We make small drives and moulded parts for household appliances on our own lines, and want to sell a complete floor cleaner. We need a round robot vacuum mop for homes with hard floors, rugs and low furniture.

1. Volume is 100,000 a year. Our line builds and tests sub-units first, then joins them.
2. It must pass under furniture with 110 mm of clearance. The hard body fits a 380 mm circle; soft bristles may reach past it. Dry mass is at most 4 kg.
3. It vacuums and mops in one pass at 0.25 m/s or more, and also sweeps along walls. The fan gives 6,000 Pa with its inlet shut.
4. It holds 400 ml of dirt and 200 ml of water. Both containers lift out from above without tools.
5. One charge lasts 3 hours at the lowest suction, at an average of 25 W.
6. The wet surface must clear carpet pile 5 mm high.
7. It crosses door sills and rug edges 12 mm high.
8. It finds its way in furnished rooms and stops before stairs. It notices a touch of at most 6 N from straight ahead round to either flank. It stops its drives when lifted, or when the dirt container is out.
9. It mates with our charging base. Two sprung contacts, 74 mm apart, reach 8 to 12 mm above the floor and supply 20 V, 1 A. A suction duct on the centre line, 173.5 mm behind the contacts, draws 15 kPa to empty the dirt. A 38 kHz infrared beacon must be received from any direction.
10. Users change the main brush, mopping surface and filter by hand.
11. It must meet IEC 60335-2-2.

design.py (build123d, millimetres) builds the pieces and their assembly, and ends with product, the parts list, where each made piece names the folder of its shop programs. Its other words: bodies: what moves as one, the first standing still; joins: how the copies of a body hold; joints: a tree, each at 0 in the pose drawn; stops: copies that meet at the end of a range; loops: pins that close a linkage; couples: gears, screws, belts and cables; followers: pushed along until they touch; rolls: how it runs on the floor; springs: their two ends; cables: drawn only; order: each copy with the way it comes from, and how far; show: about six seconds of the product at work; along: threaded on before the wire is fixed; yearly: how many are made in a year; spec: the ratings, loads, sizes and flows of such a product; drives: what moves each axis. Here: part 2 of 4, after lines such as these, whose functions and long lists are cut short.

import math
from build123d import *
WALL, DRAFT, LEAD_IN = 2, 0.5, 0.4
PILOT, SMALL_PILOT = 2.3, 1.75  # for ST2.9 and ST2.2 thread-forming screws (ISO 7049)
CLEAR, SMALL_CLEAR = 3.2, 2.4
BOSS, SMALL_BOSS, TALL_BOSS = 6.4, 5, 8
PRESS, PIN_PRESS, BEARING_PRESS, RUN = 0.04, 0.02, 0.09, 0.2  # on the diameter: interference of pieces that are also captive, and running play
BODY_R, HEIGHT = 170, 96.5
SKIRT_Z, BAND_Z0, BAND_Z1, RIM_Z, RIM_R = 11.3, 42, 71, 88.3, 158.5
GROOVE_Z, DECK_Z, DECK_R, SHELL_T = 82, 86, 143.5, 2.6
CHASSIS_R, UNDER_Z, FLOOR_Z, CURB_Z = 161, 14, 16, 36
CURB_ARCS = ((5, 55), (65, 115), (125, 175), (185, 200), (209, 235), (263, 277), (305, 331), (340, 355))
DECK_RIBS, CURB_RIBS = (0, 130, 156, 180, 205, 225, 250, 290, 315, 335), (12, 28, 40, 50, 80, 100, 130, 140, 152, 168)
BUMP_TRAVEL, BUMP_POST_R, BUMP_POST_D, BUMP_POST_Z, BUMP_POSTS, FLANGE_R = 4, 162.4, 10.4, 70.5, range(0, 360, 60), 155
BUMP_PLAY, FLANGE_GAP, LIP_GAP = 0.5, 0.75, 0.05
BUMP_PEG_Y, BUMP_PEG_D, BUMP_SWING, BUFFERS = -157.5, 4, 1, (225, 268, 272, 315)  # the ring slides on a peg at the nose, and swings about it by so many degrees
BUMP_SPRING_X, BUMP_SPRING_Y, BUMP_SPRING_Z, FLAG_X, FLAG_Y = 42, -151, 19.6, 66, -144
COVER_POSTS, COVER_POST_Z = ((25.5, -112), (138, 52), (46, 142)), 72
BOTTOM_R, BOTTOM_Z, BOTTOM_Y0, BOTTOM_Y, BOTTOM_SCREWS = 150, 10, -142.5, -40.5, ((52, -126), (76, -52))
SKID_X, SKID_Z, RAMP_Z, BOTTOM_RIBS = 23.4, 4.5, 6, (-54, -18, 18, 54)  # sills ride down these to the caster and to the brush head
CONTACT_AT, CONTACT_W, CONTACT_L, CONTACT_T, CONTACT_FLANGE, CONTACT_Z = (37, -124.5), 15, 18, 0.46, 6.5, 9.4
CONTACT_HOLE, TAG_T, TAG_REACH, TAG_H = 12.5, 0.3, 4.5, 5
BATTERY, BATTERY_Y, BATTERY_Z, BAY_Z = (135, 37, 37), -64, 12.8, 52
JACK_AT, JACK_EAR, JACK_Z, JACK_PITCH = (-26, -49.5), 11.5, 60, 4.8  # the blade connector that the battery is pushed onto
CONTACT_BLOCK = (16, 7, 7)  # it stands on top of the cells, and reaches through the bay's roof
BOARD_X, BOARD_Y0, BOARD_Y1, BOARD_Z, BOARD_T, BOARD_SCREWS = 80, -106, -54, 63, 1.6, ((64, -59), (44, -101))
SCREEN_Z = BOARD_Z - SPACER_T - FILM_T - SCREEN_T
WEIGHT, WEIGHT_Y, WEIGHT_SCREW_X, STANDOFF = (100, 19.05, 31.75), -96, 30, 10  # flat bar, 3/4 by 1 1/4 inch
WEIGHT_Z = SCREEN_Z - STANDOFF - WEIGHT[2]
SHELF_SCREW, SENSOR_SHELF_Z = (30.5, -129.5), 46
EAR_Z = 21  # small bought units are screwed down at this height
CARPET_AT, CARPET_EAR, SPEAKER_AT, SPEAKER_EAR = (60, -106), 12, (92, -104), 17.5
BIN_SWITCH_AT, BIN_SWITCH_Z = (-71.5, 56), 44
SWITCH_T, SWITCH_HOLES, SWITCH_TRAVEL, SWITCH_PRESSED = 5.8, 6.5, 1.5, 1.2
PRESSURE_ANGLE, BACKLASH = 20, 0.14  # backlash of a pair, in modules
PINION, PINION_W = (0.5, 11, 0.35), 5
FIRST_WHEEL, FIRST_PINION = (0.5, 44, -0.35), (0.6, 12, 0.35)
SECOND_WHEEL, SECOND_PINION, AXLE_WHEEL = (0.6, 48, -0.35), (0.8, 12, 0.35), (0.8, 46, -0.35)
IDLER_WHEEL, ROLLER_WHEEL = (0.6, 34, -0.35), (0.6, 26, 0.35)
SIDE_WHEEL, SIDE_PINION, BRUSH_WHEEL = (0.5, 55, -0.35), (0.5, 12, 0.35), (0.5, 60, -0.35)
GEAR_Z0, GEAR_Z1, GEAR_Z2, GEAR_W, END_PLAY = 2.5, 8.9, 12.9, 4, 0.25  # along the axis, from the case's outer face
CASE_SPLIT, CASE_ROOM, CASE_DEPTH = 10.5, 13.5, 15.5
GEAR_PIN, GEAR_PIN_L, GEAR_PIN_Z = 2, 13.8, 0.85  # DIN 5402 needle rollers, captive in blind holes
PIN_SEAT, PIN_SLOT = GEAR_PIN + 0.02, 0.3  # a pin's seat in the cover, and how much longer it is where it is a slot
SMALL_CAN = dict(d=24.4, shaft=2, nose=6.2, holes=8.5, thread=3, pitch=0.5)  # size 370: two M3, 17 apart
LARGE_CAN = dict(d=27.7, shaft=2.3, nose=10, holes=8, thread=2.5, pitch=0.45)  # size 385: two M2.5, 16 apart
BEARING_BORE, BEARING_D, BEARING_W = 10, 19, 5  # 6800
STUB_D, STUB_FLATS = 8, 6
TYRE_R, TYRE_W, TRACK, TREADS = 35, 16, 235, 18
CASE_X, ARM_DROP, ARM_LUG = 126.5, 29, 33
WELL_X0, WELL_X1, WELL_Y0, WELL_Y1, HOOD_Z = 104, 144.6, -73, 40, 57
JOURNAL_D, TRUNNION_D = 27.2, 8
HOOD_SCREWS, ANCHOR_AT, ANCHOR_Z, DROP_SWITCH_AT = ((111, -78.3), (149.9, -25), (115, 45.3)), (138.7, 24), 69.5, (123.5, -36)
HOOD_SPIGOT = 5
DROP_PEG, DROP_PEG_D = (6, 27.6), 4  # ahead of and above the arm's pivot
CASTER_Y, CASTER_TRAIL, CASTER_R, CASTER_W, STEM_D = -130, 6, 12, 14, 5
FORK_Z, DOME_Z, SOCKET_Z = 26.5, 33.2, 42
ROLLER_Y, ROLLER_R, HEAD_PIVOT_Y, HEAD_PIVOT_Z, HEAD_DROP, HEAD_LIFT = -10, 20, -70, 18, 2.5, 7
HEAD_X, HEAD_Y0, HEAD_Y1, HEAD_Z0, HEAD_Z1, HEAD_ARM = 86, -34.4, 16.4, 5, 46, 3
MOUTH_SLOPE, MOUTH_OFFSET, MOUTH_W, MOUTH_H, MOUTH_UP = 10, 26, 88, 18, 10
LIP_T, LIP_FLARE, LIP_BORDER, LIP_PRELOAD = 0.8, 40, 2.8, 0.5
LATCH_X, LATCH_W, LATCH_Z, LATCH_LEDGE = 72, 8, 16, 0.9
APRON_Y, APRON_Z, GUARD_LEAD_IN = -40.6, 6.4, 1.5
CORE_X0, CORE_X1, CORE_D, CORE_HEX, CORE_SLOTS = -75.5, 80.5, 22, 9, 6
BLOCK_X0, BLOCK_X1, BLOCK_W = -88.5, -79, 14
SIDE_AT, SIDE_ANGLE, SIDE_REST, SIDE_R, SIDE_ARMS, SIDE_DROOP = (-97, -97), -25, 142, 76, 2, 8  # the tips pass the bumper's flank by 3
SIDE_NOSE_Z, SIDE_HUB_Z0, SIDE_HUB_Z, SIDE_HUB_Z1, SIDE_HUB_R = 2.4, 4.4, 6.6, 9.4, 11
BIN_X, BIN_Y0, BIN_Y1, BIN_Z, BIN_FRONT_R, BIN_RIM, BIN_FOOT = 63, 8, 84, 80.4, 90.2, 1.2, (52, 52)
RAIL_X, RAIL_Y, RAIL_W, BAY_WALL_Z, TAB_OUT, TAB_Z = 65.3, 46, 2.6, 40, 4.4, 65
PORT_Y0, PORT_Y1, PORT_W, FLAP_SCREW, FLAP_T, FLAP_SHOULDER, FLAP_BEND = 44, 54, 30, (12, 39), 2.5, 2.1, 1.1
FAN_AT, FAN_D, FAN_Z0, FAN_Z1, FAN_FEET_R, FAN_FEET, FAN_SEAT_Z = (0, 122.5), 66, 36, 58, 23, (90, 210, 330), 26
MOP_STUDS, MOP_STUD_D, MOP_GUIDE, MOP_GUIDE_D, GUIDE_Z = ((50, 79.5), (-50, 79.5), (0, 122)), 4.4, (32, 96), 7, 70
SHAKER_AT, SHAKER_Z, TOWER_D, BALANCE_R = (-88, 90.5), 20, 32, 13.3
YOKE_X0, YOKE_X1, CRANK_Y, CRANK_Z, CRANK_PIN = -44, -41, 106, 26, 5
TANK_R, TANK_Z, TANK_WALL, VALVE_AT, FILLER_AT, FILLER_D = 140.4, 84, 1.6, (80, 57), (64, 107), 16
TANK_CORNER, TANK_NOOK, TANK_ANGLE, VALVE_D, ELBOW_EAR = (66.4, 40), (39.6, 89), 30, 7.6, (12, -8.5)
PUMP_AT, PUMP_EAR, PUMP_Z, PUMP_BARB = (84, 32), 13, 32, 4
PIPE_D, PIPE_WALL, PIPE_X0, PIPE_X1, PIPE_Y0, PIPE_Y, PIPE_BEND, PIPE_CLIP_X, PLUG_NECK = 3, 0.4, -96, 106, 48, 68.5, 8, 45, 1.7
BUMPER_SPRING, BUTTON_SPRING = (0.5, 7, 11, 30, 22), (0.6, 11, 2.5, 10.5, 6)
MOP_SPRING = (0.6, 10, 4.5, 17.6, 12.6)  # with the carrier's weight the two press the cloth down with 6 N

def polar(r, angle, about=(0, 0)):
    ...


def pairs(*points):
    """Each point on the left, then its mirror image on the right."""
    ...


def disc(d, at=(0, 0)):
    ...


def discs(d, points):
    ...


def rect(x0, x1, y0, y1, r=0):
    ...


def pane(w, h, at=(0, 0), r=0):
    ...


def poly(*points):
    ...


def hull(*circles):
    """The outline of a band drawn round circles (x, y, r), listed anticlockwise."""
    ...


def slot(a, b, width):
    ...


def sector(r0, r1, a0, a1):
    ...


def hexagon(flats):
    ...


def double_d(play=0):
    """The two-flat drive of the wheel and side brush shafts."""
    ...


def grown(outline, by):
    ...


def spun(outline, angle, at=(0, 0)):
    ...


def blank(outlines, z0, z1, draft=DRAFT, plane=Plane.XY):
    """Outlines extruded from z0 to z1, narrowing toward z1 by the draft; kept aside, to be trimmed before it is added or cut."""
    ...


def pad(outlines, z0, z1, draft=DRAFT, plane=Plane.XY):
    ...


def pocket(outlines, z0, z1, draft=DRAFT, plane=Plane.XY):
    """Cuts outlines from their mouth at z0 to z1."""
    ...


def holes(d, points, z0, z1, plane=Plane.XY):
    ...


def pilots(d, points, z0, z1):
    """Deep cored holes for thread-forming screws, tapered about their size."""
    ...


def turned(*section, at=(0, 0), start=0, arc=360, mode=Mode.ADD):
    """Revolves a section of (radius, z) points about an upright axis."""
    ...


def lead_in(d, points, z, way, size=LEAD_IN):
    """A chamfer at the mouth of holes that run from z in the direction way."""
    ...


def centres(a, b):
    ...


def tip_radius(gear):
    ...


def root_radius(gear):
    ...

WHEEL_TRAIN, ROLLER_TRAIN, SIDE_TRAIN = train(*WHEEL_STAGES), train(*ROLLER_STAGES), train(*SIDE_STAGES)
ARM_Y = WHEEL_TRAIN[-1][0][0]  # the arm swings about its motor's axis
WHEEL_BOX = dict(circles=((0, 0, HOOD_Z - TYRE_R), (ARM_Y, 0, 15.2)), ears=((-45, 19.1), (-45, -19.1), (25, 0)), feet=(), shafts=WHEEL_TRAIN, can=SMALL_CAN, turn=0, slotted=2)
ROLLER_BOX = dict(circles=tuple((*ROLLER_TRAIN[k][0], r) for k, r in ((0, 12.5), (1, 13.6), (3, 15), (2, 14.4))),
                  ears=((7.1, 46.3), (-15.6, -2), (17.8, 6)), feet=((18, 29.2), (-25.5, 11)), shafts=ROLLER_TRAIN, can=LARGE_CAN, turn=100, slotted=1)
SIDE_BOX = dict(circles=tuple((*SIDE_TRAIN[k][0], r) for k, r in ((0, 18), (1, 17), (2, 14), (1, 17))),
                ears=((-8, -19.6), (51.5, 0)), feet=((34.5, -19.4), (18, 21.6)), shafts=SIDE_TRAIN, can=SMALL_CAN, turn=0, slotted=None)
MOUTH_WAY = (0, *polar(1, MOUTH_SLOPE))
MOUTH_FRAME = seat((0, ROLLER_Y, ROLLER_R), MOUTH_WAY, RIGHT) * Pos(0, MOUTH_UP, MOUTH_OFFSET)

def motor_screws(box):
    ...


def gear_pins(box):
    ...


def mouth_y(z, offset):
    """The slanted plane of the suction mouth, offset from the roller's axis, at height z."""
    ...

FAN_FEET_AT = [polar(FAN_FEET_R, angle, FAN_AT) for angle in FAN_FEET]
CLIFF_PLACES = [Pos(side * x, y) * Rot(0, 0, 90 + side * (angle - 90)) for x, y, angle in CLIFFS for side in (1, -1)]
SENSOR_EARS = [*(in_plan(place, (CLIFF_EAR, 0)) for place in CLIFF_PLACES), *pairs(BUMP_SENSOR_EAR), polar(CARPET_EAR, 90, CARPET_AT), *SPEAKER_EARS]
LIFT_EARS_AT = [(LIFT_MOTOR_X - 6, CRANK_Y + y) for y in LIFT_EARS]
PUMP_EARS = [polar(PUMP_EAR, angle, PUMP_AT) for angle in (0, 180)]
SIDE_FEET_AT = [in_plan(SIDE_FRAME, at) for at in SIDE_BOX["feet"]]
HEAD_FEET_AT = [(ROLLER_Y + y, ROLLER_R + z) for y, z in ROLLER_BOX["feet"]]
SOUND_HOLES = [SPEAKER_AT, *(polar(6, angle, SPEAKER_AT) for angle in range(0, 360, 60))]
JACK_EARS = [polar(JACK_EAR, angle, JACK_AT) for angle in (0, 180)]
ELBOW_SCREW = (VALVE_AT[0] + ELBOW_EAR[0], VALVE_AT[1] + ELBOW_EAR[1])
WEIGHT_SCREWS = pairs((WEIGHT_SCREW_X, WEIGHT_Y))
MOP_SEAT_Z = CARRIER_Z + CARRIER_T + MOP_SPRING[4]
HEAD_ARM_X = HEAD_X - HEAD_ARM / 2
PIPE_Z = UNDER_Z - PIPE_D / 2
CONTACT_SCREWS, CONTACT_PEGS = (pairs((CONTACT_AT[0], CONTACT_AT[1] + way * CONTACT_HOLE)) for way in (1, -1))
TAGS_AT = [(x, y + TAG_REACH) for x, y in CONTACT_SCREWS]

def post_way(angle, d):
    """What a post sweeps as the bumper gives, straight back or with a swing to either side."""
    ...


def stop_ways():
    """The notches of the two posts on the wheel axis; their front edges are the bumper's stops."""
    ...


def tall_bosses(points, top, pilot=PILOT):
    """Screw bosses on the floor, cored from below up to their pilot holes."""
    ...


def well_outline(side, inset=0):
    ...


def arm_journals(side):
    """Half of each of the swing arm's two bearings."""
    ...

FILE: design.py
def make_chassis():
    caster, posts, guides = (0, CASTER_Y), pairs(*COVER_POSTS), pairs(MOP_GUIDE)
    bay_w, bay_l = BATTERY[0] + 2, BATTERY[1] + 2
    with BuildPart() as chassis:
        pad(disc(2 * CHASSIS_R), UNDER_Z, FLOOR_Z, 0)
        pad([sector(CHASSIS_R - SHELL_T, CHASSIS_R, *arc) for arc in CURB_ARCS], FLOOR_Z, CURB_Z)
        pad([spun(rect(CHASSIS_R - 12, CHASSIS_R - 1, -0.8, 0.8), angle) for angle in CURB_RIBS], FLOOR_Z, FLOOR_Z + 10)
        pad(rect(-WELL_X0 - 1, -BIN_X - 1, 33.2, 34.8), FLOOR_Z, FLOOR_Z + 10)
        pocket([*(post_way(angle, BUMP_POST_D + 2 * BUMP_PLAY) for angle in BUMP_POSTS if angle % 180), *stop_ways()], FLOOR_Z, UNDER_Z, 0)
        pad(disc(BUMP_PEG_D, (0, BUMP_PEG_Y)), UNDER_Z, SKIRT_Z + 0.2)
        # Seats for the counterweight
        pad(discs(13, WEIGHT_SCREWS), FLOOR_Z, WEIGHT_Z)
        pocket(discs(8.8, WEIGHT_SCREWS), UNDER_Z, WEIGHT_Z - WALL)
        holes(4.3, WEIGHT_SCREWS, WEIGHT_Z, UNDER_Z)
        pad([pane(1.4, 10, at) for at in pairs((WEIGHT[0] / 2 + 1.1, WEIGHT_Y))], FLOOR_Z, WEIGHT_Z + 3, 2)
        # Wheel wells
        pad([well_outline(side) for side in (1, -1)], FLOOR_Z, TYRE_R)
        pocket([well_outline(side, WALL - 0.2) for side in (1, -1)], TYRE_R, UNDER_Z)
        for side in (1, -1):
            arm_journals(side)
        tall_bosses(pairs(*HOOD_SCREWS), TYRE_R)
        pad([disc(HOOD_SPIGOT, at) - disc(CLEAR - 0.2, at) for at in pairs(*HOOD_SCREWS)], TYRE_R, TYRE_R + 0.9, 5)
        # Battery bay, open below, with the bosses of its connector and of the main board
        pad(pane(bay_w + 2 * WALL, bay_l + 2 * WALL, (0, BATTERY_Y), 3), FLOOR_Z, BAY_Z)
        pocket(pane(bay_w, bay_l, (0, BATTERY_Y), 1), UNDER_Z, BAY_Z - WALL)
        pocket(pane(CONTACT_BLOCK[0] + 1, CONTACT_BLOCK[1] + 1, JACK_AT, 1), BAY_Z, BAY_Z - WALL, 0)
        pad(discs(SMALL_BOSS, JACK_EARS), BAY_Z, JACK_Z)
        pilots(SMALL_PILOT, JACK_EARS, JACK_Z, BAY_Z)
        pad(discs(BOSS, pairs(BOARD_SCREWS[0])), BAY_Z, SCREEN_Z)
        holes(PILOT, pairs(BOARD_SCREWS[0]), SCREEN_Z, BAY_Z - 0.9)
        # Opening for the brush head, and the cheeks that take its pivot pins
        pad([pane(16.4, 7.2, at, 1) for at in pairs((HEAD_ARM_X, HEAD_PIVOT_Y))], FLOOR_Z, HEAD_PIVOT_Z + 3.7)
        pocket([pane(12.4, 3.35, at) for at in pairs((HEAD_ARM_X, HEAD_PIVOT_Y))], UNDER_Z, HEAD_PIVOT_Z + 1.65)
        head_way = rect(-98, WELL_X0 - 1, -39.5, 20.5, 2) + [rect(x - 1.95, x + 1.95, HEAD_PIVOT_Y - 5, -30) for x in (HEAD_ARM_X, -HEAD_ARM_X)]
        pocket(head_way, HEAD_PIVOT_Z + 4, UNDER_Z, 0)
        # Caster dome and socket
        turned((21.7, UNDER_Z), (23.7, UNDER_Z), (23.3, DOME_Z + 0.5), (21.8, DOME_Z + WALL), (4.8, DOME_Z + WALL), (4.7, SOCKET_Z), ((STEM_D + RUN) / 2, SOCKET_Z),
               ((STEM_D + RUN) / 2, DOME_Z), (20.8, DOME_Z), (21.3, DOME_Z - 0.5), at=caster)
        holes(43.4, [caster], UNDER_Z, FLOOR_Z)
        lead_in(STEM_D + RUN, [caster], DOME_Z, 1)
        skid = poly((CASTER_Y - 18.4, UNDER_Z), (CASTER_Y - 18.3, SKIRT_Z + 0.5), (CASTER_Y - 3, SKID_Z), (CASTER_Y + 8, SKID_Z), (CASTER_Y + 13, UNDER_Z))
        add(blank([pane(WALL, 50, at) for at in pairs((SKID_X, CASTER_Y))], UNDER_Z, 0) & blank(skid, -BIN_X, BIN_X, 0, Plane.YZ))
        # Bumper spring channels and the ways of pushers and flags
        end = BUMP_SPRING_Y + BUMPER_SPRING[4] - 0.05
        pad([rect(x - 5.4, x + 5.4, BUMP_SPRING_Y - 1, end + WALL) - rect(x - 3.7, x + 3.7, -BODY_R, end) for x in (BUMP_SPRING_X, -BUMP_SPRING_X)], FLOOR_Z, 25)
        pocket([rect(side * (x - w), side * (x + w), -BODY_R, y + BUMP_TRAVEL + 0.5) for side in (1, -1) for x, w, y in ((BUMP_SPRING_X, 2.3, BUMP_SPRING_Y), (FLAG_X, 1.7, FLAG_Y))], FLOOR_Z, UNDER_Z, 0)
        pad([pane(1.5, 6, (x + way * 6.45, y)) for x, y in pairs((FLAG_X, FLAG_Y + 5)) for way in (1, -1)], FLOOR_Z, FLOOR_Z + 4)  # they keep the bump sensors square
        tall_bosses(pairs(SHELF_SCREW), SENSOR_SHELF_Z)
        # Sensors, speaker, side drive and charging leads
        pad(discs(SMALL_BOSS, SENSOR_EARS + LIFT_EARS_AT), FLOOR_Z, EAR_Z)
        holes(SMALL_PILOT, SENSOR_EARS + LIFT_EARS_AT, EAR_Z, UNDER_Z)
        pocket([*(place * pane(14.4, 7.4, r=1) for place in CLIFF_PLACES), disc(16.4, CARPET_AT), disc(22, SPEAKER_AT), disc(12.4, SIDE_AT), *(pane(6, 3, at, 1) for at in TAGS_AT)], FLOOR_Z, UNDER_Z, 0)
        pad(discs(SMALL_BOSS, CONTACT_SCREWS), FLOOR_Z, EAR_Z)
        holes(SMALL_PILOT, CONTACT_SCREWS, UNDER_Z, EAR_Z)
        pad(discs(SMALL_CLEAR - 0.15, CONTACT_PEGS), UNDER_Z, UNDER_Z - 1.5, 5)
        tall_bosses(SIDE_FEET_AT, FLOOR_Z + CASE_DEPTH - WALL)
        pad(discs(BOSS, pairs(*BOTTOM_SCREWS)), FLOOR_Z, 23)
        holes(PILOT, pairs(*BOTTOM_SCREWS), UNDER_Z, 23)
        # Bin bay, with the port that the base empties it through
        pad(rect(-BIN_X - 2.4, BIN_X + 2.4, 24, BIN_Y1 + 2.4) - rect(-BIN_X - 0.2, BIN_X + 0.2, 0, BIN_Y1 + 0.2), FLOOR_Z, BAY_WALL_Z)
        funnel = [(RAIL_W / 2 - 0.35, FLOOR_Z), (RAIL_W / 2 - 0.15, BAY_WALL_Z - 7), (3.8, BAY_WALL_Z)]  # the bin's rails run down it
        pocket(poly(*((RAIL_Y + y, z) for y, z in funnel), *((RAIL_Y - y, z) for y, z in funnel[::-1])), -BIN_X - 3, BIN_X + 3, 0, Plane.YZ)
        pocket([rect(-22, 22, FLAP_SCREW[1] - 6, PORT_Y1 + 5.5, 3), *discs(4.5, pairs(BIN_FOOT))], FLOOR_Z, UNDER_Z, 0)
        lead_in(4.5, pairs(BIN_FOOT), FLOOR_Z, -1, 0.7)
        peg = polar(SWITCH_HOLES, 270, BIN_SWITCH_AT)
        pad(slot(BIN_SWITCH_AT, peg, 3.2), FLOOR_Z, BIN_SWITCH_Z)
        pad(disc(2.2, peg), BIN_SWITCH_Z, BIN_SWITCH_Z + 2, 2)
        tall_bosses([BIN_SWITCH_AT], BIN_SWITCH_Z, SMALL_PILOT)
        # A partition and a trough keep the rear harnesses out of the bin's way
        pad([rect(-BIN_X - 2.4, -BIN_X - 0.2, *ends) for ends in ((24, 42), (62, BIN_Y1))], FLOOR_Z, 76)
        pad(rect(-81, -BIN_X - 1, 67, 69.4), FLOOR_Z, 70.6)
        pad(rect(-81, -78, 67, 69.4), FLOOR_Z, 78)
        # Blower pedestals
        pad(discs(14, FAN_FEET_AT), FLOOR_Z, FAN_SEAT_Z)
        pocket(discs(10.4, FAN_FEET_AT), UNDER_Z, FAN_SEAT_Z - WALL)
        holes(6, FAN_FEET_AT, FAN_SEAT_Z, FAN_SEAT_Z - WALL)
        lead_in(6, FAN_FEET_AT, FAN_SEAT_Z, -1)
        # Mop guides, one round and one slotted, with their spring seats; a stop for the crank; the ways of tower, yoke and screws
        bore, (x, y) = MOP_GUIDE_D + 0.1, MOP_GUIDE
        pad(discs(14.6, guides), FLOOR_Z, MOP_SEAT_Z + WALL)
        pad(discs(11.4, guides), MOP_SEAT_Z + WALL, GUIDE_Z)
        pocket(discs(MOP_SPRING[1] + 0.7, guides), UNDER_Z, MOP_SEAT_Z)
        pocket([slot((x - 0.3, y), (x + 0.3, y), bore), disc(bore, (-x, y))], MOP_SEAT_Z, GUIDE_Z)
        lead_in(bore, guides, MOP_SEAT_Z, 1, 0.6)
        pad(rect(YOKE_X1 + 1, YOKE_X1 + 2.8, CRANK_Y - 2, CRANK_Y + 6), FLOOR_Z, CRANK_Z + 6)
        pocket([disc(TOWER_D + 1.5, SHAKER_AT), rect(YOKE_X0 - 1, YOKE_X1 + 1, CRANK_Y - 11.4, CRANK_Y + 11.4, 1), *discs(12, MOP_STUDS)], FLOOR_Z, UNDER_Z, 0)
        # Pump, water elbow, tank kerb, drip pipe clips and room for the hose round the pipe's end
        tall_bosses(PUMP_EARS, PUMP_Z, SMALL_PILOT)
        pocket([disc(15.6, PUMP_AT) + pane(6, 12, (VALVE_AT[0], PUMP_AT[1] + 6), 2.5) + slot(PUMP_AT, (PUMP_AT[0] + 8, PUMP_AT[1] + 3.8), 5.6), disc(5 + RUN, VALVE_AT),
                pane(6.5, 15, (PIPE_X1, PIPE_Y0 + 2), 2)], FLOOR_Z, UNDER_Z, 0)
        pad(disc(SMALL_BOSS, ELBOW_SCREW), FLOOR_Z, EAR_Z)
        holes(SMALL_PILOT, [ELBOW_SCREW], UNDER_Z, EAR_Z - 1.2)
        pad([sector(TANK_R, TANK_R + 1.8, 36, 66), spun(rect(33, 54, -2.2, -0.4), TANK_ANGLE, TANK_CORNER)], FLOOR_Z, 24)
        grip = (PIPE_D - PRESS) / 2  # each finger hangs from a strip of the floor, slit free so that it can spring
        for x in (PIPE_CLIP_X, -PIPE_CLIP_X):
            fingers = [poly(*((PIPE_Y + way * y, z) for y, z in ((grip, UNDER_Z), (grip, 11.95), (1.1, 11.45), (1.7, 10.3), (2.5, 10.3), (2.65, UNDER_Z)))) for way in (1, -1)]
            pad(fingers, x - 3, x + 3, 0, Plane.YZ)
            pocket([pane(22, 2 * grip, (x, PIPE_Y)), *(pane(22, 1.7, (x, PIPE_Y + way * 3.5)) for way in (1, -1))], FLOOR_Z, UNDER_Z, 0)
        pad([rect(PIPE_X0 - PLUG_NECK + 0.1, PIPE_X0 - 0.1, PIPE_Y + way * 0.9, PIPE_Y + way * 3.5) for way in (1, -1)], UNDER_Z, PIPE_Z - 1.5, 1)  # a fork round the plug's neck
        # Hollow posts for the top cover's screws, with cups that centre its bosses
        pad(discs(10.6, posts), FLOOR_Z, COVER_POST_Z + 2)
        pocket(discs(BOSS + 0.6, posts), COVER_POST_Z + 2, COVER_POST_Z, 8)
        pocket(discs(7.2, posts), UNDER_Z, COVER_POST_Z - WALL)
        holes(CLEAR, posts, COVER_POST_Z, COVER_POST_Z - WALL)
    return chassis.part


def make_bottom_cover():
    """Shuts the battery bay and holds the brush head's pins. Its nose is bevelled, and four ramps bring a sill down to the brush guard's apron."""
    top, screws, posts = BOTTOM_Z + WALL, pairs(*BOTTOM_SCREWS), pairs(COVER_POSTS[0])
    notch_x, notch_y = SKID_X + 2, CASTER_Y + 26
    notches = [rect(-notch_x, notch_x, -BODY_R, notch_y, 3), *(rect(side * (WELL_X0 - 1), side * BODY_R, -92, 0, 3) for side in (1, -1))]
    outline = ((disc(2 * BOTTOM_R) & rect(-BODY_R, BODY_R, BOTTOM_Y0, BOTTOM_Y)) - notches).face()
    with BuildPart() as cover:
        pad(outline, UNDER_Z, BOTTOM_Z)
        turned((BOTTOM_R - 2.2, BOTTOM_Z), (BOTTOM_R + 1, BOTTOM_Z), (BOTTOM_R + 1, BOTTOM_Z + 2.6), mode=Mode.SUBTRACT)
        for y, half in ((BOTTOM_Y0, BODY_R), (notch_y, notch_x - 4)):
            pocket(poly((y + 2.2, BOTTOM_Z), (y - 1, BOTTOM_Z), (y - 1, BOTTOM_Z + 2.6)), -half, half, 0, Plane.YZ)
        pocket(grown(outline, -WALL), UNDER_Z, top, 0)
        pad([*discs(10, screws), *(disc(10.6, at) & grown(outline, -1) for at in posts)], top, UNDER_Z, 0)
        pocket([pane(CONTACT_W + 0.6, CONTACT_L + 2 * CONTACT_FLANGE + 0.4, at) for at in pairs(CONTACT_AT)], UNDER_Z, UNDER_Z - CONTACT_T - 0.1, 0)
        holes(6.4, screws, BOTTOM_Z, top + 0.4)
        holes(CLEAR, screws, UNDER_Z, top)
        holes(5, CONTACT_SCREWS, UNDER_Z, BOTTOM_Z + 1.2)
        pocket([*(pane(CONTACT_W + 0.6, CONTACT_L + 1.2, at) for at in pairs(CONTACT_AT)), *discs(7.2, posts), disc(13, SIDE_AT), disc(17, CARPET_AT), *discs(4.2, SOUND_HOLES)], UNDER_Z, BOTTOM_Z)
        pad([pane(1.4, BATTERY[1] - 4, (x, BATTERY_Y)) for x in BOTTOM_RIBS], top, BATTERY_Z)
        ramp = poly((BOTTOM_Y - 26, BOTTOM_Z), (BOTTOM_Y - 5, RAMP_Z), (BOTTOM_Y - 3, RAMP_Z), (BOTTOM_Y - 1, BOTTOM_Z))
        add(blank([pane(1.8, 40, (x, BOTTOM_Y - 14)) for x in BOTTOM_RIBS], BOTTOM_Z, 0) & blank(ramp, -BIN_X, BIN_X, 0, Plane.YZ))
        pad([pane(3.6, 2.8, (side * HEAD_ARM_X + x, HEAD_PIVOT_Y)) for side in (1, -1) for x in (4.1, -4.1)], top, HEAD_PIVOT_Z - 1.65)
        stop = UNDER_Z - (BOTTOM_Y - HEAD_PIVOT_Y) * math.tan(math.radians(HEAD_DROP))  # of the brush head's arms, when the robot is lifted
        pocket([pane(HEAD_ARM + 1.4, 6, at) for at in pairs((HEAD_ARM_X, BOTTOM_Y))], UNDER_Z, stop, 0)
    return cover.part


def make_charging_plate():
    """A hat section under the chassis: one flange sits on a peg, and the screw through the other also clamps the lead's ring tag."""
    t, half, top = CONTACT_T, CONTACT_L / 2, UNDER_Z - CONTACT_Z
    path = [(half - t, t), (half - t, top), (half + CONTACT_FLANGE, top), (half + CONTACT_FLANGE, top - t), (half, top - t), (half, 0)]
    with BuildPart() as plate:
        with BuildSketch(Plane.YZ) as section:
            add(poly(*path, *((-y, z) for y, z in path[::-1])))
            for corners, radius in (((path[0], path[4]), t), ((path[1], path[5]), 2 * t)):
                fillet([v for v in section.vertices() if any(math.dist((abs(v.X), v.Y), corner) < 0.01 for corner in corners)], radius)
        extrude(amount=CONTACT_W / 2, both=True)
        holes(SMALL_CLEAR, [(0, CONTACT_HOLE), (0, -CONTACT_HOLE)], 0, top)
    return plate.part


def make_counterweight():
    """Without it a full tank and a wet pad would tip the robot back off its caster."""
    length, width, height = WEIGHT
    with BuildPart() as bar:
        pad(pane(length, width, (0, WEIGHT_Y)), WEIGHT_Z, WEIGHT_Z + height, 0)
        holes(4, WEIGHT_SCREWS, WEIGHT_Z, WEIGHT_Z + 10)  # M4
        holes(3, pairs(BOARD_SCREWS[1]), WEIGHT_Z + height, WEIGHT_Z + height - 9)  # M3, for the main board's standoffs
    return bar.part


def make_sensor_shelf():
    """Carries the range sensor; its two fins keep the bumper springs in their channels."""
    z = SENSOR_SHELF_Z
    with BuildPart() as shelf:
        pad(rect(-BUMP_SPRING_X - 4, BUMP_SPRING_X + 4, -149, SHELF_SCREW[1] + 5, 3), z, z + WALL, 0)
        pad([pane(2, 14, (x, -139)) for x in (BUMP_SPRING_X, -BUMP_SPRING_X)], z, BUMP_SPRING_Z + BUMPER_SPRING[1] / 2 + 0.3)
        pad(pane(2 * BUMP_SPRING_X, 1.6, (0, -139)), z, z - 6)
        holes(CLEAR, pairs(SHELF_SCREW), z, z + WALL)
    return shelf.part


# ======== Gears and gear cases


def teeth(gear):
    """An involute spur gear's outline, with a tooth on +x."""
    module, count, shift = gear
    pressure, pitch = math.radians(PRESSURE_ANGLE), module * count / 2
    base, root, tip = pitch * math.cos(pressure), root_radius(gear), tip_radius(gear)
    thickness = module * (math.pi / 2 + 2 * shift * math.tan(pressure) - BACKLASH / 2)

    def half(r):
        roll = math.acos(min(base / r, 1))
        return math.degrees(thickness / (2 * pitch) + math.tan(pressure) - pressure - math.tan(roll) + roll)

    start, edges = max(base, root), []
    flank = (start, (start + tip) / 2, tip)
    for angle in (k * 360 / count for k in range(count)):
        rising, falling = [polar(r, angle - half(r)) for r in flank], [polar(r, angle + half(r)) for r in flank[::-1]]
        gap = [falling[-1], polar(root, angle + half(root)), polar(root, angle + 360 / count - half(root)), polar(start, angle + 360 / count - half(start))]
        gap = gap if base > root else gap[1:3]
        edges += [Edge.make_three_point_arc(*rising), Edge.make_line(rising[-1], falling[0]), Edge.make_three_point_arc(*falling), *(Edge.make_line(a, b) for a, b in zip(gap, gap[1:]))]
    return Face(Wire(edges))


def webbed_wheel(gear, z0, z1, hub_r):
    """A gear wheel, recessed on both faces to a central web."""
    rim, depth = root_radius(gear) - 1.6, (z1 - z0 - WALL) / 2
    pad(teeth(gear), z0, z1, 0)
    for z, way in ((z0, 1), (z1, -1)):
        turned((hub_r, z), (rim, z), (rim - 0.3, z + way * depth), (hub_r + 0.3, z + way * depth), mode=Mode.SUBTRACT)


def pinion_for(can):
    with BuildPart() as pinion:
        pad(teeth(PINION), 0, PINION_W, 0)
        holes(can["shaft"], [(0, 0)], 0, PINION_W)
        lead_in(can["shaft"], [(0, 0)], PINION_W, -1, 0.3)
    return pinion.part


def make_motor_pinion():
    return pinion_for(SMALL_CAN)


def make_roller_pinion():
    return pinion_for(LARGE_CAN)


def cluster(wheel, pinion):
    with BuildPart() as gear:
        webbed_wheel(wheel, GEAR_Z0, GEAR_Z0 + GEAR_W, tip_radius(pinion) + 0.3)
        pad(teeth(pinion), GEAR_Z0 + GEAR_W, GEAR_Z2, 0)
        turned((2.4, GEAR_Z0), (tip_radius(pinion) + 1, GEAR_Z0), (tip_radius(pinion) + 1, GEAR_Z0 + 1), (2.7, GEAR_Z0 + 1), mode=Mode.SUBTRACT)
        pocket(disc(GEAR_PIN + 0.36), GEAR_Z2, GEAR_Z0, 0.6)
    return gear.part


def make_first_gear():
    return cluster(FIRST_WHEEL, FIRST_PINION)


def make_second_gear():
    return cluster(SECOND_WHEEL, SECOND_PINION)


def make_side_gear():
    return cluster(SIDE_WHEEL, SIDE_PINION)


def make_idler_gear():
    with BuildPart() as gear:
        webbed_wheel(IDLER_WHEEL, GEAR_Z1, GEAR_Z2, 2.8)
        holes(GEAR_PIN + 0.16, [(0, 0)], GEAR_Z1, GEAR_Z2)
    return gear.part


def make_axle_gear():
    """The last wheel of the drive, in one with the axle."""
    face, end = GEAR_Z1 - 0.4, -12.3
    with BuildPart() as gear:
        webbed_wheel(AXLE_WHEEL, GEAR_Z0, face, 6.2)
        pad(disc(12.4), GEAR_Z0, 0)
        pad(disc(BEARING_BORE + BEARING_PRESS), 0, -BEARING_W + 0.1, 0)
        pad(double_d(), -BEARING_W + 0.1, end)
        pad(disc(STUB_D), face, CASE_ROOM + 0.5)
        pocket(disc(5.2), CASE_ROOM + 0.5, -3.5)
        holes(PILOT, [(0, 0)], end, -3.5)
    return gear.part


def make_roller_gear():
    """Runs in a 6800 bearing; its square socket takes the roller's peg."""
    shoulder = GEAR_Z0 + BEARING_W
    with BuildPart() as gear:
        pad(teeth(ROLLER_WHEEL), GEAR_Z1, GEAR_Z2, 0)
        pad(disc(12.4), GEAR_Z1, shoulder)
        pad(disc(BEARING_BORE + BEARING_PRESS), shoulder, GEAR_Z0, 0)
        pad(disc(BEARING_BORE), GEAR_Z0, -WALL, 1)
        pad(disc(6), GEAR_Z2, CASE_ROOM + 0.7)
        pocket(pane(5.35, 5.35), -WALL, 5.5)
        pocket(pane(5.9, 5.9), -WALL, 0.6 - WALL, 35)
        pocket(disc(3.6), CASE_ROOM + 0.7, 7)
        turned((4, GEAR_Z2), (5.6, GEAR_Z2), (5.4, GEAR_Z2 - 1.8), (4.2, GEAR_Z2 - 1.8), mode=Mode.SUBTRACT)
    return gear.part


def make_brush_gear():
    """The side drive's last wheel, in one with the brush's shaft."""
    top = FLOOR_Z + CASE_DEPTH
    with BuildPart() as gear:
        webbed_wheel(BRUSH_WHEEL, GEAR_Z1, GEAR_Z2, 5.2)
        pad(disc(7), GEAR_Z1, WALL + 0.2)
        pad(disc(5), WALL + 0.2, 0.3)
        pad(disc(10), GEAR_Z2, CASE_ROOM - 0.1)
        pad(disc(STUB_D + 0.2), CASE_ROOM - 0.1, top - SIDE_HUB_Z1)
        pad(double_d(), top - SIDE_HUB_Z1, top - 6)
        pad(disc(4.4), top - 6, top - SIDE_HUB_Z0)  # the screw seats on this spigot, not on the soft hub
        pocket(disc(2.8), 0.3, 21)
        holes(SMALL_PILOT, [(0, 0)], top - SIDE_HUB_Z0, 21)
    return gear.part


def case_outline(box, inset=0):
    return hull(*((x, y, r - inset) for x, y, r in box["circles"]))


def ears(box, points, width):
    """Lugs that reach from the case's wall out to the screws."""
    nearest = lambda at: min((shaft for shaft, _ in box["shafts"]), key=lambda shaft: math.dist(shaft, at))
    return [slot(at, nearest(at), width) for at in points]


def gear_case(box):
    """The half that carries the motor and the gear pins, with a lip for the cover."""
    pad(case_outline(box), 0, CASE_SPLIT, 1)
    pad(ears(box, box["ears"], SMALL_BOSS), 0, CASE_SPLIT, 1)
    if box["feet"]:
        pad(ears(box, box["feet"], 7), 0, WALL)
    pad(case_outline(box, 1.1), CASE_SPLIT, CASE_SPLIT + 1, 0)
    pocket(case_outline(box, WALL + 0.05), CASE_SPLIT + 1, WALL, 1)
    pad(discs(4.2, gear_pins(box)), WALL, GEAR_Z0 - 0.1)
    holes(GEAR_PIN - PIN_PRESS, gear_pins(box), CASE_SPLIT, GEAR_PIN_Z)
    pilots(SMALL_PILOT, box["ears"], CASE_SPLIT, 1.2)
    holes(box["can"]["thread"] + RUN, motor_screws(box), 0, WALL)
    holes(box["can"]["nose"] + 0.1, [box["shafts"][-1][0]], 0, WALL)
    lead_in(box["can"]["nose"] + 0.1, [box["shafts"][-1][0]], 0, 1)

def gear_cover(box):
    """One gear pin locates it in a round seat; a second stands in a slot that points at the first."""
    slotted = [box["shafts"][box["slotted"]][0]] if box["slotted"] else []
    located = next(at for at in gear_pins(box) if at not in slotted)
    mouth, floor = GEAR_Z2 + END_PLAY, GEAR_PIN_Z + GEAR_PIN_L + 0.05
    pad(case_outline(box), CASE_SPLIT, CASE_DEPTH, 1)
    pad(ears(box, box["ears"], SMALL_BOSS), CASE_SPLIT, CASE_SPLIT + WALL)
    pocket(case_outline(box, 1), CASE_SPLIT, CASE_SPLIT + 1.1, 0)
    pocket(case_outline(box, WALL), CASE_SPLIT, CASE_ROOM, 0)
    pad(discs(4.6, gear_pins(box)), CASE_ROOM, mouth)
    holes(PIN_SEAT, [located], GEAR_Z2, floor)
    lead_in(GEAR_PIN, [located], mouth, 1, 0.3)
    for at in slotted:
        toward = math.degrees(math.atan2(located[1] - at[1], located[0] - at[0]))
        ends = [polar(way * PIN_SLOT / 2, toward, at) for way in (1, -1)]
        pocket(slot(*ends, PIN_SEAT), GEAR_Z2, floor, 0)
        pocket(slot(*ends, GEAR_PIN + 0.6), mouth, mouth + LEAD_IN, 45)
    holes(SMALL_CLEAR, box["ears"], CASE_SPLIT, CASE_SPLIT + WALL)


def bearing_seat(mouth, floor):
    """A tapered lead-in, then a straight land that grips the 6800's outer ring."""
    land = floor + math.copysign(2.9, mouth - floor)
    pocket(disc(BEARING_D + 0.3), mouth, land, 3)
    holes(BEARING_D - BEARING_PRESS, [(0, 0)], land, floor)


def make_wheel_case():
    """The swing arm, alike left and right. The sleeve round the motor is its inner journal."""
    pivot, shoulder = (ARM_Y, 0), WELL_X0 + WALL + 0.3 - CASE_X
    with BuildPart() as case:
        gear_case(WHEEL_BOX)
        pad(disc(30, pivot), 0, shoulder, 0.7)
        pad(disc(JOURNAL_D, pivot), shoulder, shoulder - 3, 0.7)
        pocket(disc(SMALL_CAN["d"] + 0.7, pivot), shoulder - 3, 0, 0.7)
        pad(disc(BEARING_D + 2 * WALL + 0.2), 0, -BEARING_W - 0.3, 2)
        bearing_seat(-BEARING_W - 0.3, 0)
        holes(16.4, [(0, 0)], 0, WALL)
    return case.part


def make_left_wheel_cover():
    """With the arm's outer trunnion and the lever for its spring, whose peg meets the drop switch in the last 2.5 degrees."""
    pivot, peg = (ARM_Y, 0), (ARM_Y - DROP_PEG[0], DROP_PEG[1])
    with BuildPart() as cover:
        pad(slot((ARM_Y, 10), (ARM_Y, ARM_LUG), 8), CASE_SPLIT, CASE_SPLIT + 3.4, 1)
        pad(slot(peg, (ARM_Y, peg[1]), 6), CASE_SPLIT, CASE_SPLIT + 3.4, 1)
        pad(disc(DROP_PEG_D, peg), CASE_SPLIT, 2)
        gear_cover(WHEEL_BOX)
        pocket(disc(2.6, (ARM_Y + 1.2, ARM_LUG)), CASE_SPLIT, CASE_DEPTH, 1)
        pad(disc(12), CASE_ROOM, GEAR_Z1 - 0.1, 1)
        pocket(disc(STUB_D + RUN + 0.04), GEAR_Z1 - 0.1, CASE_DEPTH - 1.25, 0.8)
        lead_in(STUB_D + RUN, [(0, 0)], GEAR_Z1 - 0.1, 1)
        pad(disc(12, pivot), CASE_DEPTH, CASE_DEPTH + 0.45)
        pad(disc(TRUNNION_D, pivot), CASE_DEPTH, CASE_DEPTH + 3.2)
        pocket(disc(4, pivot), CASE_DEPTH + 3.2, CASE_DEPTH)
    return cover.part


def make_right_wheel_cover():
    with BuildPart() as cover:
        add(make_left_wheel_cover())
        mirror(about=Plane.XZ, mode=Mode.REPLACE)
    return cover.part


def make_roller_case():
    idler = ROLLER_TRAIN[1][0]
    with BuildPart() as case:
        gear_case(ROLLER_BOX)
        pad(disc(22.6), WALL, GEAR_Z0 + BEARING_W, 2)
        bearing_seat(GEAR_Z0 + BEARING_W, GEAR_Z0)
        pocket(disc(16.4), GEAR_Z0, WALL - 0.4, 10)
        holes(BEARING_BORE + 0.8, [(0, 0)], 0, WALL)
        pad(disc(2 * (centres(IDLER_WHEEL, FIRST_PINION) - tip_radius(FIRST_WHEEL) - 0.4), idler), WALL, GEAR_Z1 - 0.1, 1)  # 0.4 clear of the first gear's tips
        holes(GEAR_PIN - PIN_PRESS, [idler], CASE_SPLIT, GEAR_PIN_Z)
        pocket(disc(GEAR_PIN + 0.08, idler), GEAR_Z1 - 0.1, 3.7)
        holes(SMALL_CLEAR, ROLLER_BOX["feet"], 0, WALL)
    return case.part


def make_roller_cover():
    with BuildPart() as cover:
        gear_cover(ROLLER_BOX)
        pad(disc(9), CASE_ROOM, GEAR_Z2 + END_PLAY)
        holes(6 + RUN, [(0, 0)], GEAR_Z2, CASE_DEPTH - 1)
        lead_in(6 + RUN, [(0, 0)], GEAR_Z2 + END_PLAY, 1, 0.3)
    return cover.part


def make_side_case():
    with BuildPart() as case:
        gear_case(SIDE_BOX)
        holes(5 + RUN, [(0, 0)], 0, WALL)
        holes(CLEAR, SIDE_BOX["feet"], 0, WALL)
    return case.part


def make_side_cover():
    """Its bush reaches down through the chassis and the bottom cover."""
    end = FLOOR_Z + CASE_DEPTH - BOTTOM_Z
    with BuildPart() as cover:
        gear_cover(SIDE_BOX)
        pad(disc(12.2), CASE_DEPTH, end)
        pocket(disc(STUB_D + 0.4), CASE_ROOM, end)
        lead_in(STUB_D + 0.4, [(0, 0)], CASE_ROOM, 1, 0.3)
    return cover.part


# ======== Wheels and caster

WHEEL_MID = TRACK / 2 - CASE_X
WHEEL_Z0, WHEEL_Z1, WHEEL_WEB = WHEEL_MID - TYRE_W / 2, WHEEL_MID + TYRE_W / 2, -14.5
WHEEL_RIM = ((30.8, WHEEL_Z0), (31, WHEEL_WEB), (32, WHEEL_WEB), (32, WHEEL_WEB + WALL), (31, WHEEL_WEB + WALL), (30.8, WHEEL_Z1))  # the ridge keys the tyre


def make_wheel():
    web = WHEEL_WEB + WALL
    with BuildPart() as wheel:
        turned(*WHEEL_RIM, (29, WHEEL_Z1), (28.8, web), (0, web), (0, WHEEL_WEB), (28.8, WHEEL_WEB), (29, WHEEL_Z0))
        pad(disc(12.6), web, -BEARING_W)
        pad([spun(rect(5, 29.6, -0.7, 0.7), angle) for angle in range(0, 360, 60)], web, -7)
        pocket(double_d(0.12), -BEARING_W, web)
        pocket(double_d(0.9), -BEARING_W, -BEARING_W - 0.6, 40)
        holes(CLEAR, [(0, 0)], WHEEL_WEB, web)
    return wheel.part


def make_tyre():
    r, mid = TYRE_R, WHEEL_MID
    with BuildPart() as tyre:
        turned(*WHEEL_RIM, (r - 1.2, WHEEL_Z1), (r - 0.2, WHEEL_Z1 - 1), (r, mid), (r - 0.2, WHEEL_Z0 + 1), (r - 1.2, WHEEL_Z0))
        for edge, end, turn in ((WHEEL_Z0, mid - 1, 0), (WHEEL_Z1, mid + 1, 0.5)):
            pocket([spun(rect(r - 1.6, r + 2, -2.4, 2.4), (k + turn + 0.25) * 360 / TREADS) for k in range(TREADS)], edge, end, 2)
    return tyre.part


def make_left_wheel_hood():
    """Caps the arm's journals; its roof is the upper stop, and the end of its slot the lower one."""
    top, z, lever = HOOD_Z + WALL, TYRE_R, CASE_X + CASE_SPLIT
    drop = math.radians(ARM_DROP)
    with BuildPart() as hood:
        pad(well_outline(1), z, top)
        add(blank(rect(WELL_X0, CASE_X + WALL, -34, 34), z, 2 * z + 6) & blank(disc(2 * z + 10, (0, z)), WELL_X0 - 1, WELL_X1, 0, Plane.YZ))
        centre = (WELL_X0 + WELL_X1) / 2
        pad([slot(at, (at[0], 0) if abs(at[0] - centre) < 20 else (centre, at[1]), TALL_BOSS) for at in HOOD_SCREWS], z, z + WALL + 0.5)
        pocket(well_outline(1, WALL), z, HOOD_Z)
        add(blank(rect(WELL_X0 + WALL, CASE_X, -32, 32), z, 2 * z + 6) & blank(disc(2 * z + 6, (0, z)), WELL_X0, WELL_X1, 0, Plane.YZ), mode=Mode.SUBTRACT)
        arm_journals(1)
        peg_y = ARM_Y - DROP_PEG[0]
        way = rect(lever - 0.5, lever + 3.9, peg_y - 3.6, ARM_Y + (top - z) * math.tan(drop) + 4 / math.cos(drop)) + rect(CASE_X + 1.4, lever, peg_y - 3.6, peg_y + 2.6)
        pocket(way, HOOD_Z, top, 0)
        pad(disc(5.6, ANCHOR_AT), top, ANCHOR_Z)
        pad(rect(ANCHOR_AT[0] - 0.8, ANCHOR_AT[0] + 0.8, ANCHOR_AT[1] + 2, ANCHOR_AT[1] + 11), top, top + 7)  # a gusset against the spring's pull
        pilots(PILOT, [ANCHOR_AT], ANCHOR_Z, top - 0.5)
        pad(disc(SMALL_BOSS, DROP_SWITCH_AT), HOOD_Z, top - 7.6)
        pilots(SMALL_PILOT, [DROP_SWITCH_AT], top, top - 7.6)
        pad(disc(2.2, polar(SWITCH_HOLES, 0, DROP_SWITCH_AT)), top, top + 2, 2)
        holes(CLEAR, HOOD_SCREWS, z, z + 3)
        pocket(discs(HOOD_SPIGOT + 0.15, HOOD_SCREWS), z, z + 1, 3)
    return hood.part


def make_right_wheel_hood():
    with BuildPart() as hood:
        add(make_left_wheel_hood())
        mirror(about=Plane.YZ, mode=Mode.REPLACE)
    return hood.part


def make_caster_fork():
    top, axle, half = FORK_Z + WALL, (CASTER_TRAIL, CASTER_R), CASTER_W / 2 + 0.2
    with BuildPart() as fork:
        turned((20.5, 16), (20.3, top - 1), (19.3, top), (4.6, top), (4.5, DOME_Z), (0, DOME_Z), (0, FORK_Z), (18.4, FORK_Z), (18.6, 16))
        cheeks = blank([rect(side * half, side * (half + 2.8), -6, 14) for side in (1, -1)], FORK_Z, 6)
        add(cheeks & blank(hull((*axle, 4), (4, FORK_Z + 1, 9)), -12, 12, 0, Plane.YZ))
        holes(STEM_D - PRESS, [(0, 0)], FORK_Z, DOME_Z)
        lead_in(STEM_D, [(0, 0)], FORK_Z, 1, 0.3)
        holes(3, [axle], -12, 12, Plane.YZ)
    return fork.part


def make_caster_wheel():
    half = CASTER_W / 2
    with BuildPart() as wheel:
        with BuildSketch(Plane.XZ):
            with BuildLine():
                ThreePointArc((CASTER_R - 1.6, -half + 0.5), (CASTER_R, 0), (CASTER_R - 1.6, half - 0.5))
                side = [(CASTER_R - 1.6, half - 0.5), (CASTER_R - 3, half - 0.5), (CASTER_R - 3.3, 1), (3.6, 1), (3.3, half), (1.6, half)]
                Polyline(*side, *((r, -z) for r, z in side[::-1]))
            make_face()
        revolve(axis=Axis.Z)
    return wheel.part


STEM_GROOVE = (SOCKET_Z + 0.15, SOCKET_Z + 0.9)  # for a DIN 6799 clip, size 4
STEM_HEAD_D, STEM_HEAD_T, STEM_END = 8, 1.6, SOCKET_Z + 2.6


def make_caster_stem():
    r, (g0, g1) = STEM_D / 2, STEM_GROOVE
    with BuildPart() as stem:
        turned((0, FORK_Z - STEM_HEAD_T), (STEM_HEAD_D / 2 - 0.3, FORK_Z - STEM_HEAD_T), (STEM_HEAD_D / 2, FORK_Z - STEM_HEAD_T + 0.3), (STEM_HEAD_D / 2, FORK_Z), (r, FORK_Z),
               (r, g0), (2, g0), (2, g1), (r, g1), (r, STEM_END - 0.4), (r - 0.4, STEM_END), (0, STEM_END))
    return stem.part


# ======== Brush head and roller


def tunnel_section(inset=0):
    """Across the head: round over the roller's front, slanted behind where the bin meets it."""
    top, r = HEAD_Z1 - inset, 24 - inset
    front = ROLLER_Y - r
    with BuildSketch() as section:
        with BuildLine():
            Polyline((front, HEAD_Z1 - 24), (front - 2, HEAD_Z0 - 1), (mouth_y(HEAD_Z0 - 1, MOUTH_OFFSET - inset), HEAD_Z0 - 1), (mouth_y(top, MOUTH_OFFSET - inset), top), (ROLLER_Y, top))
            CenterArc((ROLLER_Y, HEAD_Z1 - 24), r, 90, 90)
        make_face()
    return section.face()


def tunnel_room():
    return blank(rect(-HEAD_X + WALL, HEAD_X - WALL, HEAD_Y0 + WALL, HEAD_Y1 - WALL), HEAD_Z0, HEAD_Z1) & blank(tunnel_section(WALL), -HEAD_X, HEAD_X, 0, Plane.YZ)


def mouth_outline(more=0):
    return pane(MOUTH_W + 2 * more, MOUTH_H + 2 * more, r=3 + more)


def mouth_window():
    """The mouth, seen from behind."""
    return pane(MOUTH_W, MOUTH_H * MOUTH_WAY[1], (0, MOUTH_FRAME.position.Z), 3)


LATCH_FACES = [(x, y + out * (LATCH_LEDGE + 0.05), out) for x in (LATCH_X, -LATCH_X) for y, out in ((HEAD_Y0, -1), (HEAD_Y1, 1))]


def under_ramps():
    """Ledges and barbs meet at 45 degrees, so that a pull of about 30 N frees one end of the guard."""
    (_, y0, _), (_, y1, _) = LATCH_FACES[:2]
    return blank(poly((y0 - 1, 0), (y0 - 1, LATCH_Z - 1), (y0 + 2, LATCH_Z + 2), (y1 - 2, LATCH_Z + 2), (y1 + 1, LATCH_Z - 1), (y1 + 1, 0)), -HEAD_X, HEAD_X, 0, Plane.YZ)


def make_brush_housing():
    pivot, (roof, post) = (HEAD_PIVOT_Y, HEAD_PIVOT_Z), HEAD_FEET_AT
    with BuildPart() as housing:
        add(blank(rect(-HEAD_X - 1, HEAD_X + 1, HEAD_Y0, HEAD_Y1), HEAD_Z0, HEAD_Z1 + 1) & blank(tunnel_section(), -HEAD_X, HEAD_X, 0, Plane.YZ))
        arm = disc(8, pivot) + poly((HEAD_PIVOT_Y, UNDER_Z), (HEAD_Y0 + 1, UNDER_Z), (HEAD_Y0 + 1, 27), (HEAD_PIVOT_Y, HEAD_PIVOT_Z + 4))
        for side in (1, -1):
            add(blank(rect(side * (HEAD_X - HEAD_ARM), side * (HEAD_X + 1), -80, -30), UNDER_Z, 30) & blank(arm, side * (HEAD_X - 4), side * HEAD_X, 0, Plane.YZ))
        ends = blank(pane(2 * HEAD_X, 200), 0, 60, 0)
        add(blank(rect(HEAD_X - 6, HEAD_X + 1, roof[0] - 2.5, roof[0] + 2.5), HEAD_Z1 - 1, roof[1] + 2.4) & ends)  # for the gear case's screws
        add(blank(rect(HEAD_X - 6, HEAD_X + 1, post[0] - 2.5, post[0] + 4), HEAD_Z0, post[1] + 2.4) & ends)
        add(blank([rect(x - LATCH_W / 2, x + LATCH_W / 2, HEAD_Y0 - LATCH_LEDGE, HEAD_Y1 + LATCH_LEDGE) for x in (LATCH_X, -LATCH_X)], HEAD_Z0, LATCH_Z + 1.5) & under_ramps())
        add(tunnel_room(), mode=Mode.SUBTRACT)
        pocket(mouth_window(), -HEAD_Y1, -8, 0, Plane.XZ)
        holes(BEARING_BORE + 0.8, [(ROLLER_Y, ROLLER_R)], HEAD_X, HEAD_X - 3, Plane.YZ)
        holes(SMALL_PILOT, HEAD_FEET_AT, HEAD_X, HEAD_X - 5, Plane.YZ)
        holes(3, [pivot], -HEAD_X, HEAD_X, Plane.YZ)
        pocket(hull((ROLLER_Y, 0, BLOCK_W / 2 + 0.5), (ROLLER_Y, ROLLER_R, BLOCK_W / 2 + 0.2)), -HEAD_X, -HEAD_X + 3, 0, Plane.YZ)
    return housing.part


def barb_ways():
    """The window under each latch, up to its barb."""
    return blank([rect(x - LATCH_W / 2 - 0.4, x + LATCH_W / 2 + 0.4, y + out * 0.25, y - out * 2.5) for x, y, out in LATCH_FACES], HEAD_Z0 - WALL, LATCH_Z + 1.2, 1) & under_ramps()


def make_brush_guard():
    """Latches under the housing; it frames the mouth and holds the roller's end bearing. Its apron lifts the head over strips and rug edges."""
    z0, z1, half, lead, nose = HEAD_Z0 - WALL, HEAD_Z0, LATCH_W / 2, GUARD_LEAD_IN, LATCH_FACES[0][1] - 2.2
    with BuildPart() as guard:
        pad(rect(BLOCK_X0 - 2.2, HEAD_X, nose, HEAD_Y1) + [rect(x - half - 2.4, x + half + 2.4, ROLLER_Y, y + out * 1.8) for x, y, out in LATCH_FACES], z1, z0, 0)
        pad(poly((nose, z0), (nose, z1), (APRON_Y + 1.2, APRON_Z + 0.8), (APRON_Y, APRON_Z + 0.8), (APRON_Y, APRON_Z)), BLOCK_X0 - 2.2, HEAD_X, 0, Plane.YZ)
        pocket(rect(CORE_X0 - 2.5, CORE_X1 + 2.5, ROLLER_Y - 15, ROLLER_Y + 15, 3), z1, z0, 0)
        reach = HEAD_X - WALL - RUN
        ribs = blank([rect(-reach, reach, HEAD_Y0 + WALL + 0.15, HEAD_Y0 + 4), rect(-reach, reach, HEAD_Y1 - 4, HEAD_Y1 - WALL - 0.15)], z1, z1 + 3)
        add(ribs & blank(poly((-reach - lead, z1), (reach + lead, z1), (reach - lead, z1 + 2 * lead), (lead - reach, z1 + 2 * lead)), -HEAD_Y1, -HEAD_Y0, 0, Plane.XZ))
        pad(rect(BLOCK_X0 - 2.2, BLOCK_X0 - 0.1, ROLLER_Y - 7, ROLLER_Y + 7), z1, ROLLER_R + 2)
        pocket(poly((BLOCK_X0, ROLLER_R - 1), (BLOCK_X0, ROLLER_R + 2), (BLOCK_X0 - lead, ROLLER_R + 2)), -ROLLER_Y - 8, -ROLLER_Y + 8, 0, Plane.XZ)
        pad(rect(BLOCK_X0 - 1, BLOCK_X1 - 1, ROLLER_Y - 1.2, ROLLER_Y + 1.2), z1, ROLLER_R - BLOCK_W / 2)
        pad(rect(-HEAD_X + RUN, -HEAD_X + WALL - RUN, ROLLER_Y - 7, ROLLER_Y + 7), z1, ROLLER_R - BLOCK_W / 2)  # shuts the slot under the bearing block
        for x, y, out in LATCH_FACES:
            hook = poly(*((y + out * across, z) for across, z in ((-0.85, z1), (-0.85, LATCH_Z + 1.4), (0.3, LATCH_Z + 4), (1.4, LATCH_Z + 4), (1.8, z1))))
            add(blank(hook, x - half, x + half, 0, Plane.YZ) & blank(pane(LATCH_W, 8, (x, y)), z1, LATCH_Z + 4, 1))
        add(barb_ways(), mode=Mode.SUBTRACT)
    return guard.part


def make_squeegee():
    """Trails on the floor behind the roller: it stops flung grit, and makes the air come in from the front."""
    top = HEAD_Z0 - WALL
    with BuildPart() as squeegee:
        pad(poly((15, top), (22, top), (22, top - 1.1), (17.2, top - 1.1), (18.3, 0), (17.1, 0), (15, top - 0.6)), CORE_X0 - 2.5, CORE_X1 + 2.5, 0)
    return squeegee.part


def dovetail(play=0):
    return [(7.6 - play, 2.1 + play), (7.6 - play, -2.1 - play), (CORE_D / 2, -1.1 - play), (CORE_D / 2, 1.1 + play)]


def make_roller_core():
    with BuildPart() as core:
        with BuildSketch():
            Circle(CORE_D / 2)
            add(hexagon(CORE_HEX), mode=Mode.SUBTRACT)
            with PolarLocations(0, CORE_SLOTS):
                add(poly(*dovetail(0.1)), mode=Mode.SUBTRACT)
        extrude(amount=CORE_X1 - CORE_X0)
    return core.part


def strip(root, tip):
    """A blade or a row of bristles on its dovetail foot."""
    foot = dovetail()
    with BuildPart() as row:
        pad(poly(*foot[:3], (CORE_D / 2 + 1, -root), (ROLLER_R, -tip), (ROLLER_R, tip), (CORE_D / 2 + 1, root), foot[3]), 0, CORE_X1 - CORE_X0, 0)
    return row.part


def make_roller_blade():
    return strip(1, 0.6)


def make_bristle_strip():
    return strip(1.1, 1.6)


def roller_cap():
    """Flange, hexagon spigot and the neck for a felt ring; z = 0 is the core's end."""
    pad(disc(CORE_D + 2), 0, WALL, 0)
    pad(hexagon(CORE_HEX - 0.1), 0, -3, 0)
    pad(hexagon(CORE_HEX - 0.1), -3, -8, 1)
    pad(disc(7.4), WALL, WALL + 1.4, 0)


def make_roller_drive_cap():
    with BuildPart() as cap:
        roller_cap()
        pad(pane(5.1, 5.1), WALL + 1.4, WALL + 7.5)
        pocket(disc(5), -8, 1)
        pocket(disc(2.2), WALL + 7.5, 2.5)
    return cap.part


def make_roller_idle_cap():
    with BuildPart() as cap:
        roller_cap()
        pad(disc(5.2), WALL + 1.4, 7.5, 1)
        pocket(disc(5), -8, 0, 1)
        holes(3, [(0, 0)], 7.5, 0)
        lead_in(3, [(0, 0)], 7.5, -1, 0.2)
    return cap.part


def make_bearing_block():
    """Holds the 623 bearing at the roller's idle end; z = 0 is its mouth."""
    r, length = BLOCK_W / 2, BLOCK_X1 - BLOCK_X0
    with BuildPart() as block:
        turned((5.3, 0), (r + 0.04, 0), (r - 0.05, length), (0, length), (0, length - 1), (4, length - 1), (4, 8), (5 - BEARING_PRESS / 2, 8), (5 - BEARING_PRESS / 2, 4), (5.15, 3.6))
    return block.part


def ring(outer, inner, thickness):
    with BuildPart() as part:
        pad(outer - inner, 0, thickness, 0)
    return part.part


def make_felt_ring():
    return ring(disc(14), disc(7.4), 1.5)


def lip_cone(top, bottom=0, inset=0):
    return blank(mouth_outline(LIP_BORDER + top * math.tan(math.radians(LIP_FLARE)) - inset), top, bottom, LIP_FLARE)


def make_mouth_seal():
    """A thin flared lip that wipes the bin's front with half a newton, so that the head's weight still moves it; suction presses it tight."""
    pivot = (MOUTH_FRAME.inverse() * Pos(0, HEAD_PIVOT_Y, HEAD_PIVOT_Z)).position
    with BuildPart() as seal:
        add(lip_cone(7) & blank(disc(2 * (BIN_FRONT_R + LIP_PRELOAD), (pivot.Y, pivot.Z)), -BIN_X, BIN_X, 0, Plane.YZ))
        add(lip_cone(7, 1, LIP_T / math.cos(math.radians(LIP_FLARE))), mode=Mode.SUBTRACT)
        pocket(mouth_outline(), 0, 1, 0)
    return seal.part


# ======== Side brush

TUFT_D, TUFT_FROM, TUFT_BEND = 2.6, 13, 60
TUFT_KNEE = (SIDE_HUB_Z - TUFT_D / 2) / math.sin(math.radians(SIDE_DROOP))  # along the arm, to where the tuft meets the floor
BRUSH_ARMS = [Rot(0, 0, k * 360 / SIDE_ARMS) * Pos(SIDE_HUB_R, 0, SIDE_HUB_Z) * Rot(0, 90 + SIDE_DROOP, 0) for k in range(SIDE_ARMS)]


def make_side_brush():
    """The hub and its two soft arms, moulded over the tufts. Its coned nose hides the screw's head, and rides up on edges."""
    with BuildPart() as brush:
        turned((0, SIDE_HUB_Z0), (3.5, SIDE_HUB_Z0), (3.6, SIDE_NOSE_Z), (4.4, SIDE_NOSE_Z), (SIDE_HUB_R - 1, SIDE_HUB_Z - 1.2), (SIDE_HUB_R, SIDE_HUB_Z), (SIDE_HUB_R - 1, SIDE_HUB_Z1), (0, SIDE_HUB_Z1))
        for arm in BRUSH_ARMS:
            pad(disc(4.4), -3, 23, 0, Plane(arm))
            pocket(disc(TUFT_D), 23, TUFT_FROM, 0, Plane(arm))
        pocket(spun(double_d(0.1), SIDE_ANGLE - SIDE_REST), SIDE_HUB_Z1, 6)
        holes(4.5, [(0, 0)], SIDE_HUB_Z0, 6)
        turned((5.8, SIDE_HUB_Z1), (8, SIDE_HUB_Z1), (7.7, SIDE_HUB_Z + 0.6), (6.1, SIDE_HUB_Z + 0.6), mode=Mode.SUBTRACT)
    return brush.part


def make_bristle_tuft():
    """Drawn as the floor bends it; free, its tip would stand 4 lower."""
    droop = math.radians(SIDE_DROOP)
    lying = SIDE_R - SIDE_HUB_R - TUFT_KNEE * math.cos(droop)
    with BuildPart() as tuft:
        with BuildLine(Plane.XZ) as path:
            FilletPolyline((0, TUFT_FROM), (0, TUFT_KNEE), (-lying * math.sin(droop), TUFT_KNEE + lying * math.cos(droop)), radius=TUFT_BEND)
        with BuildSketch(Plane.XY.offset(TUFT_FROM)):
            Circle(TUFT_D / 2)
        sweep(path=path.wire())
    return tuft.part


# ======== Bin and air path


def bin_top(more=0):
    return (rect(-BIN_X - more, BIN_X + more, -10, BIN_Y1 + more, max(4 + more, 0.8)) & rect(-BODY_R, BODY_R, BIN_Y0 - more, BODY_R)).face()
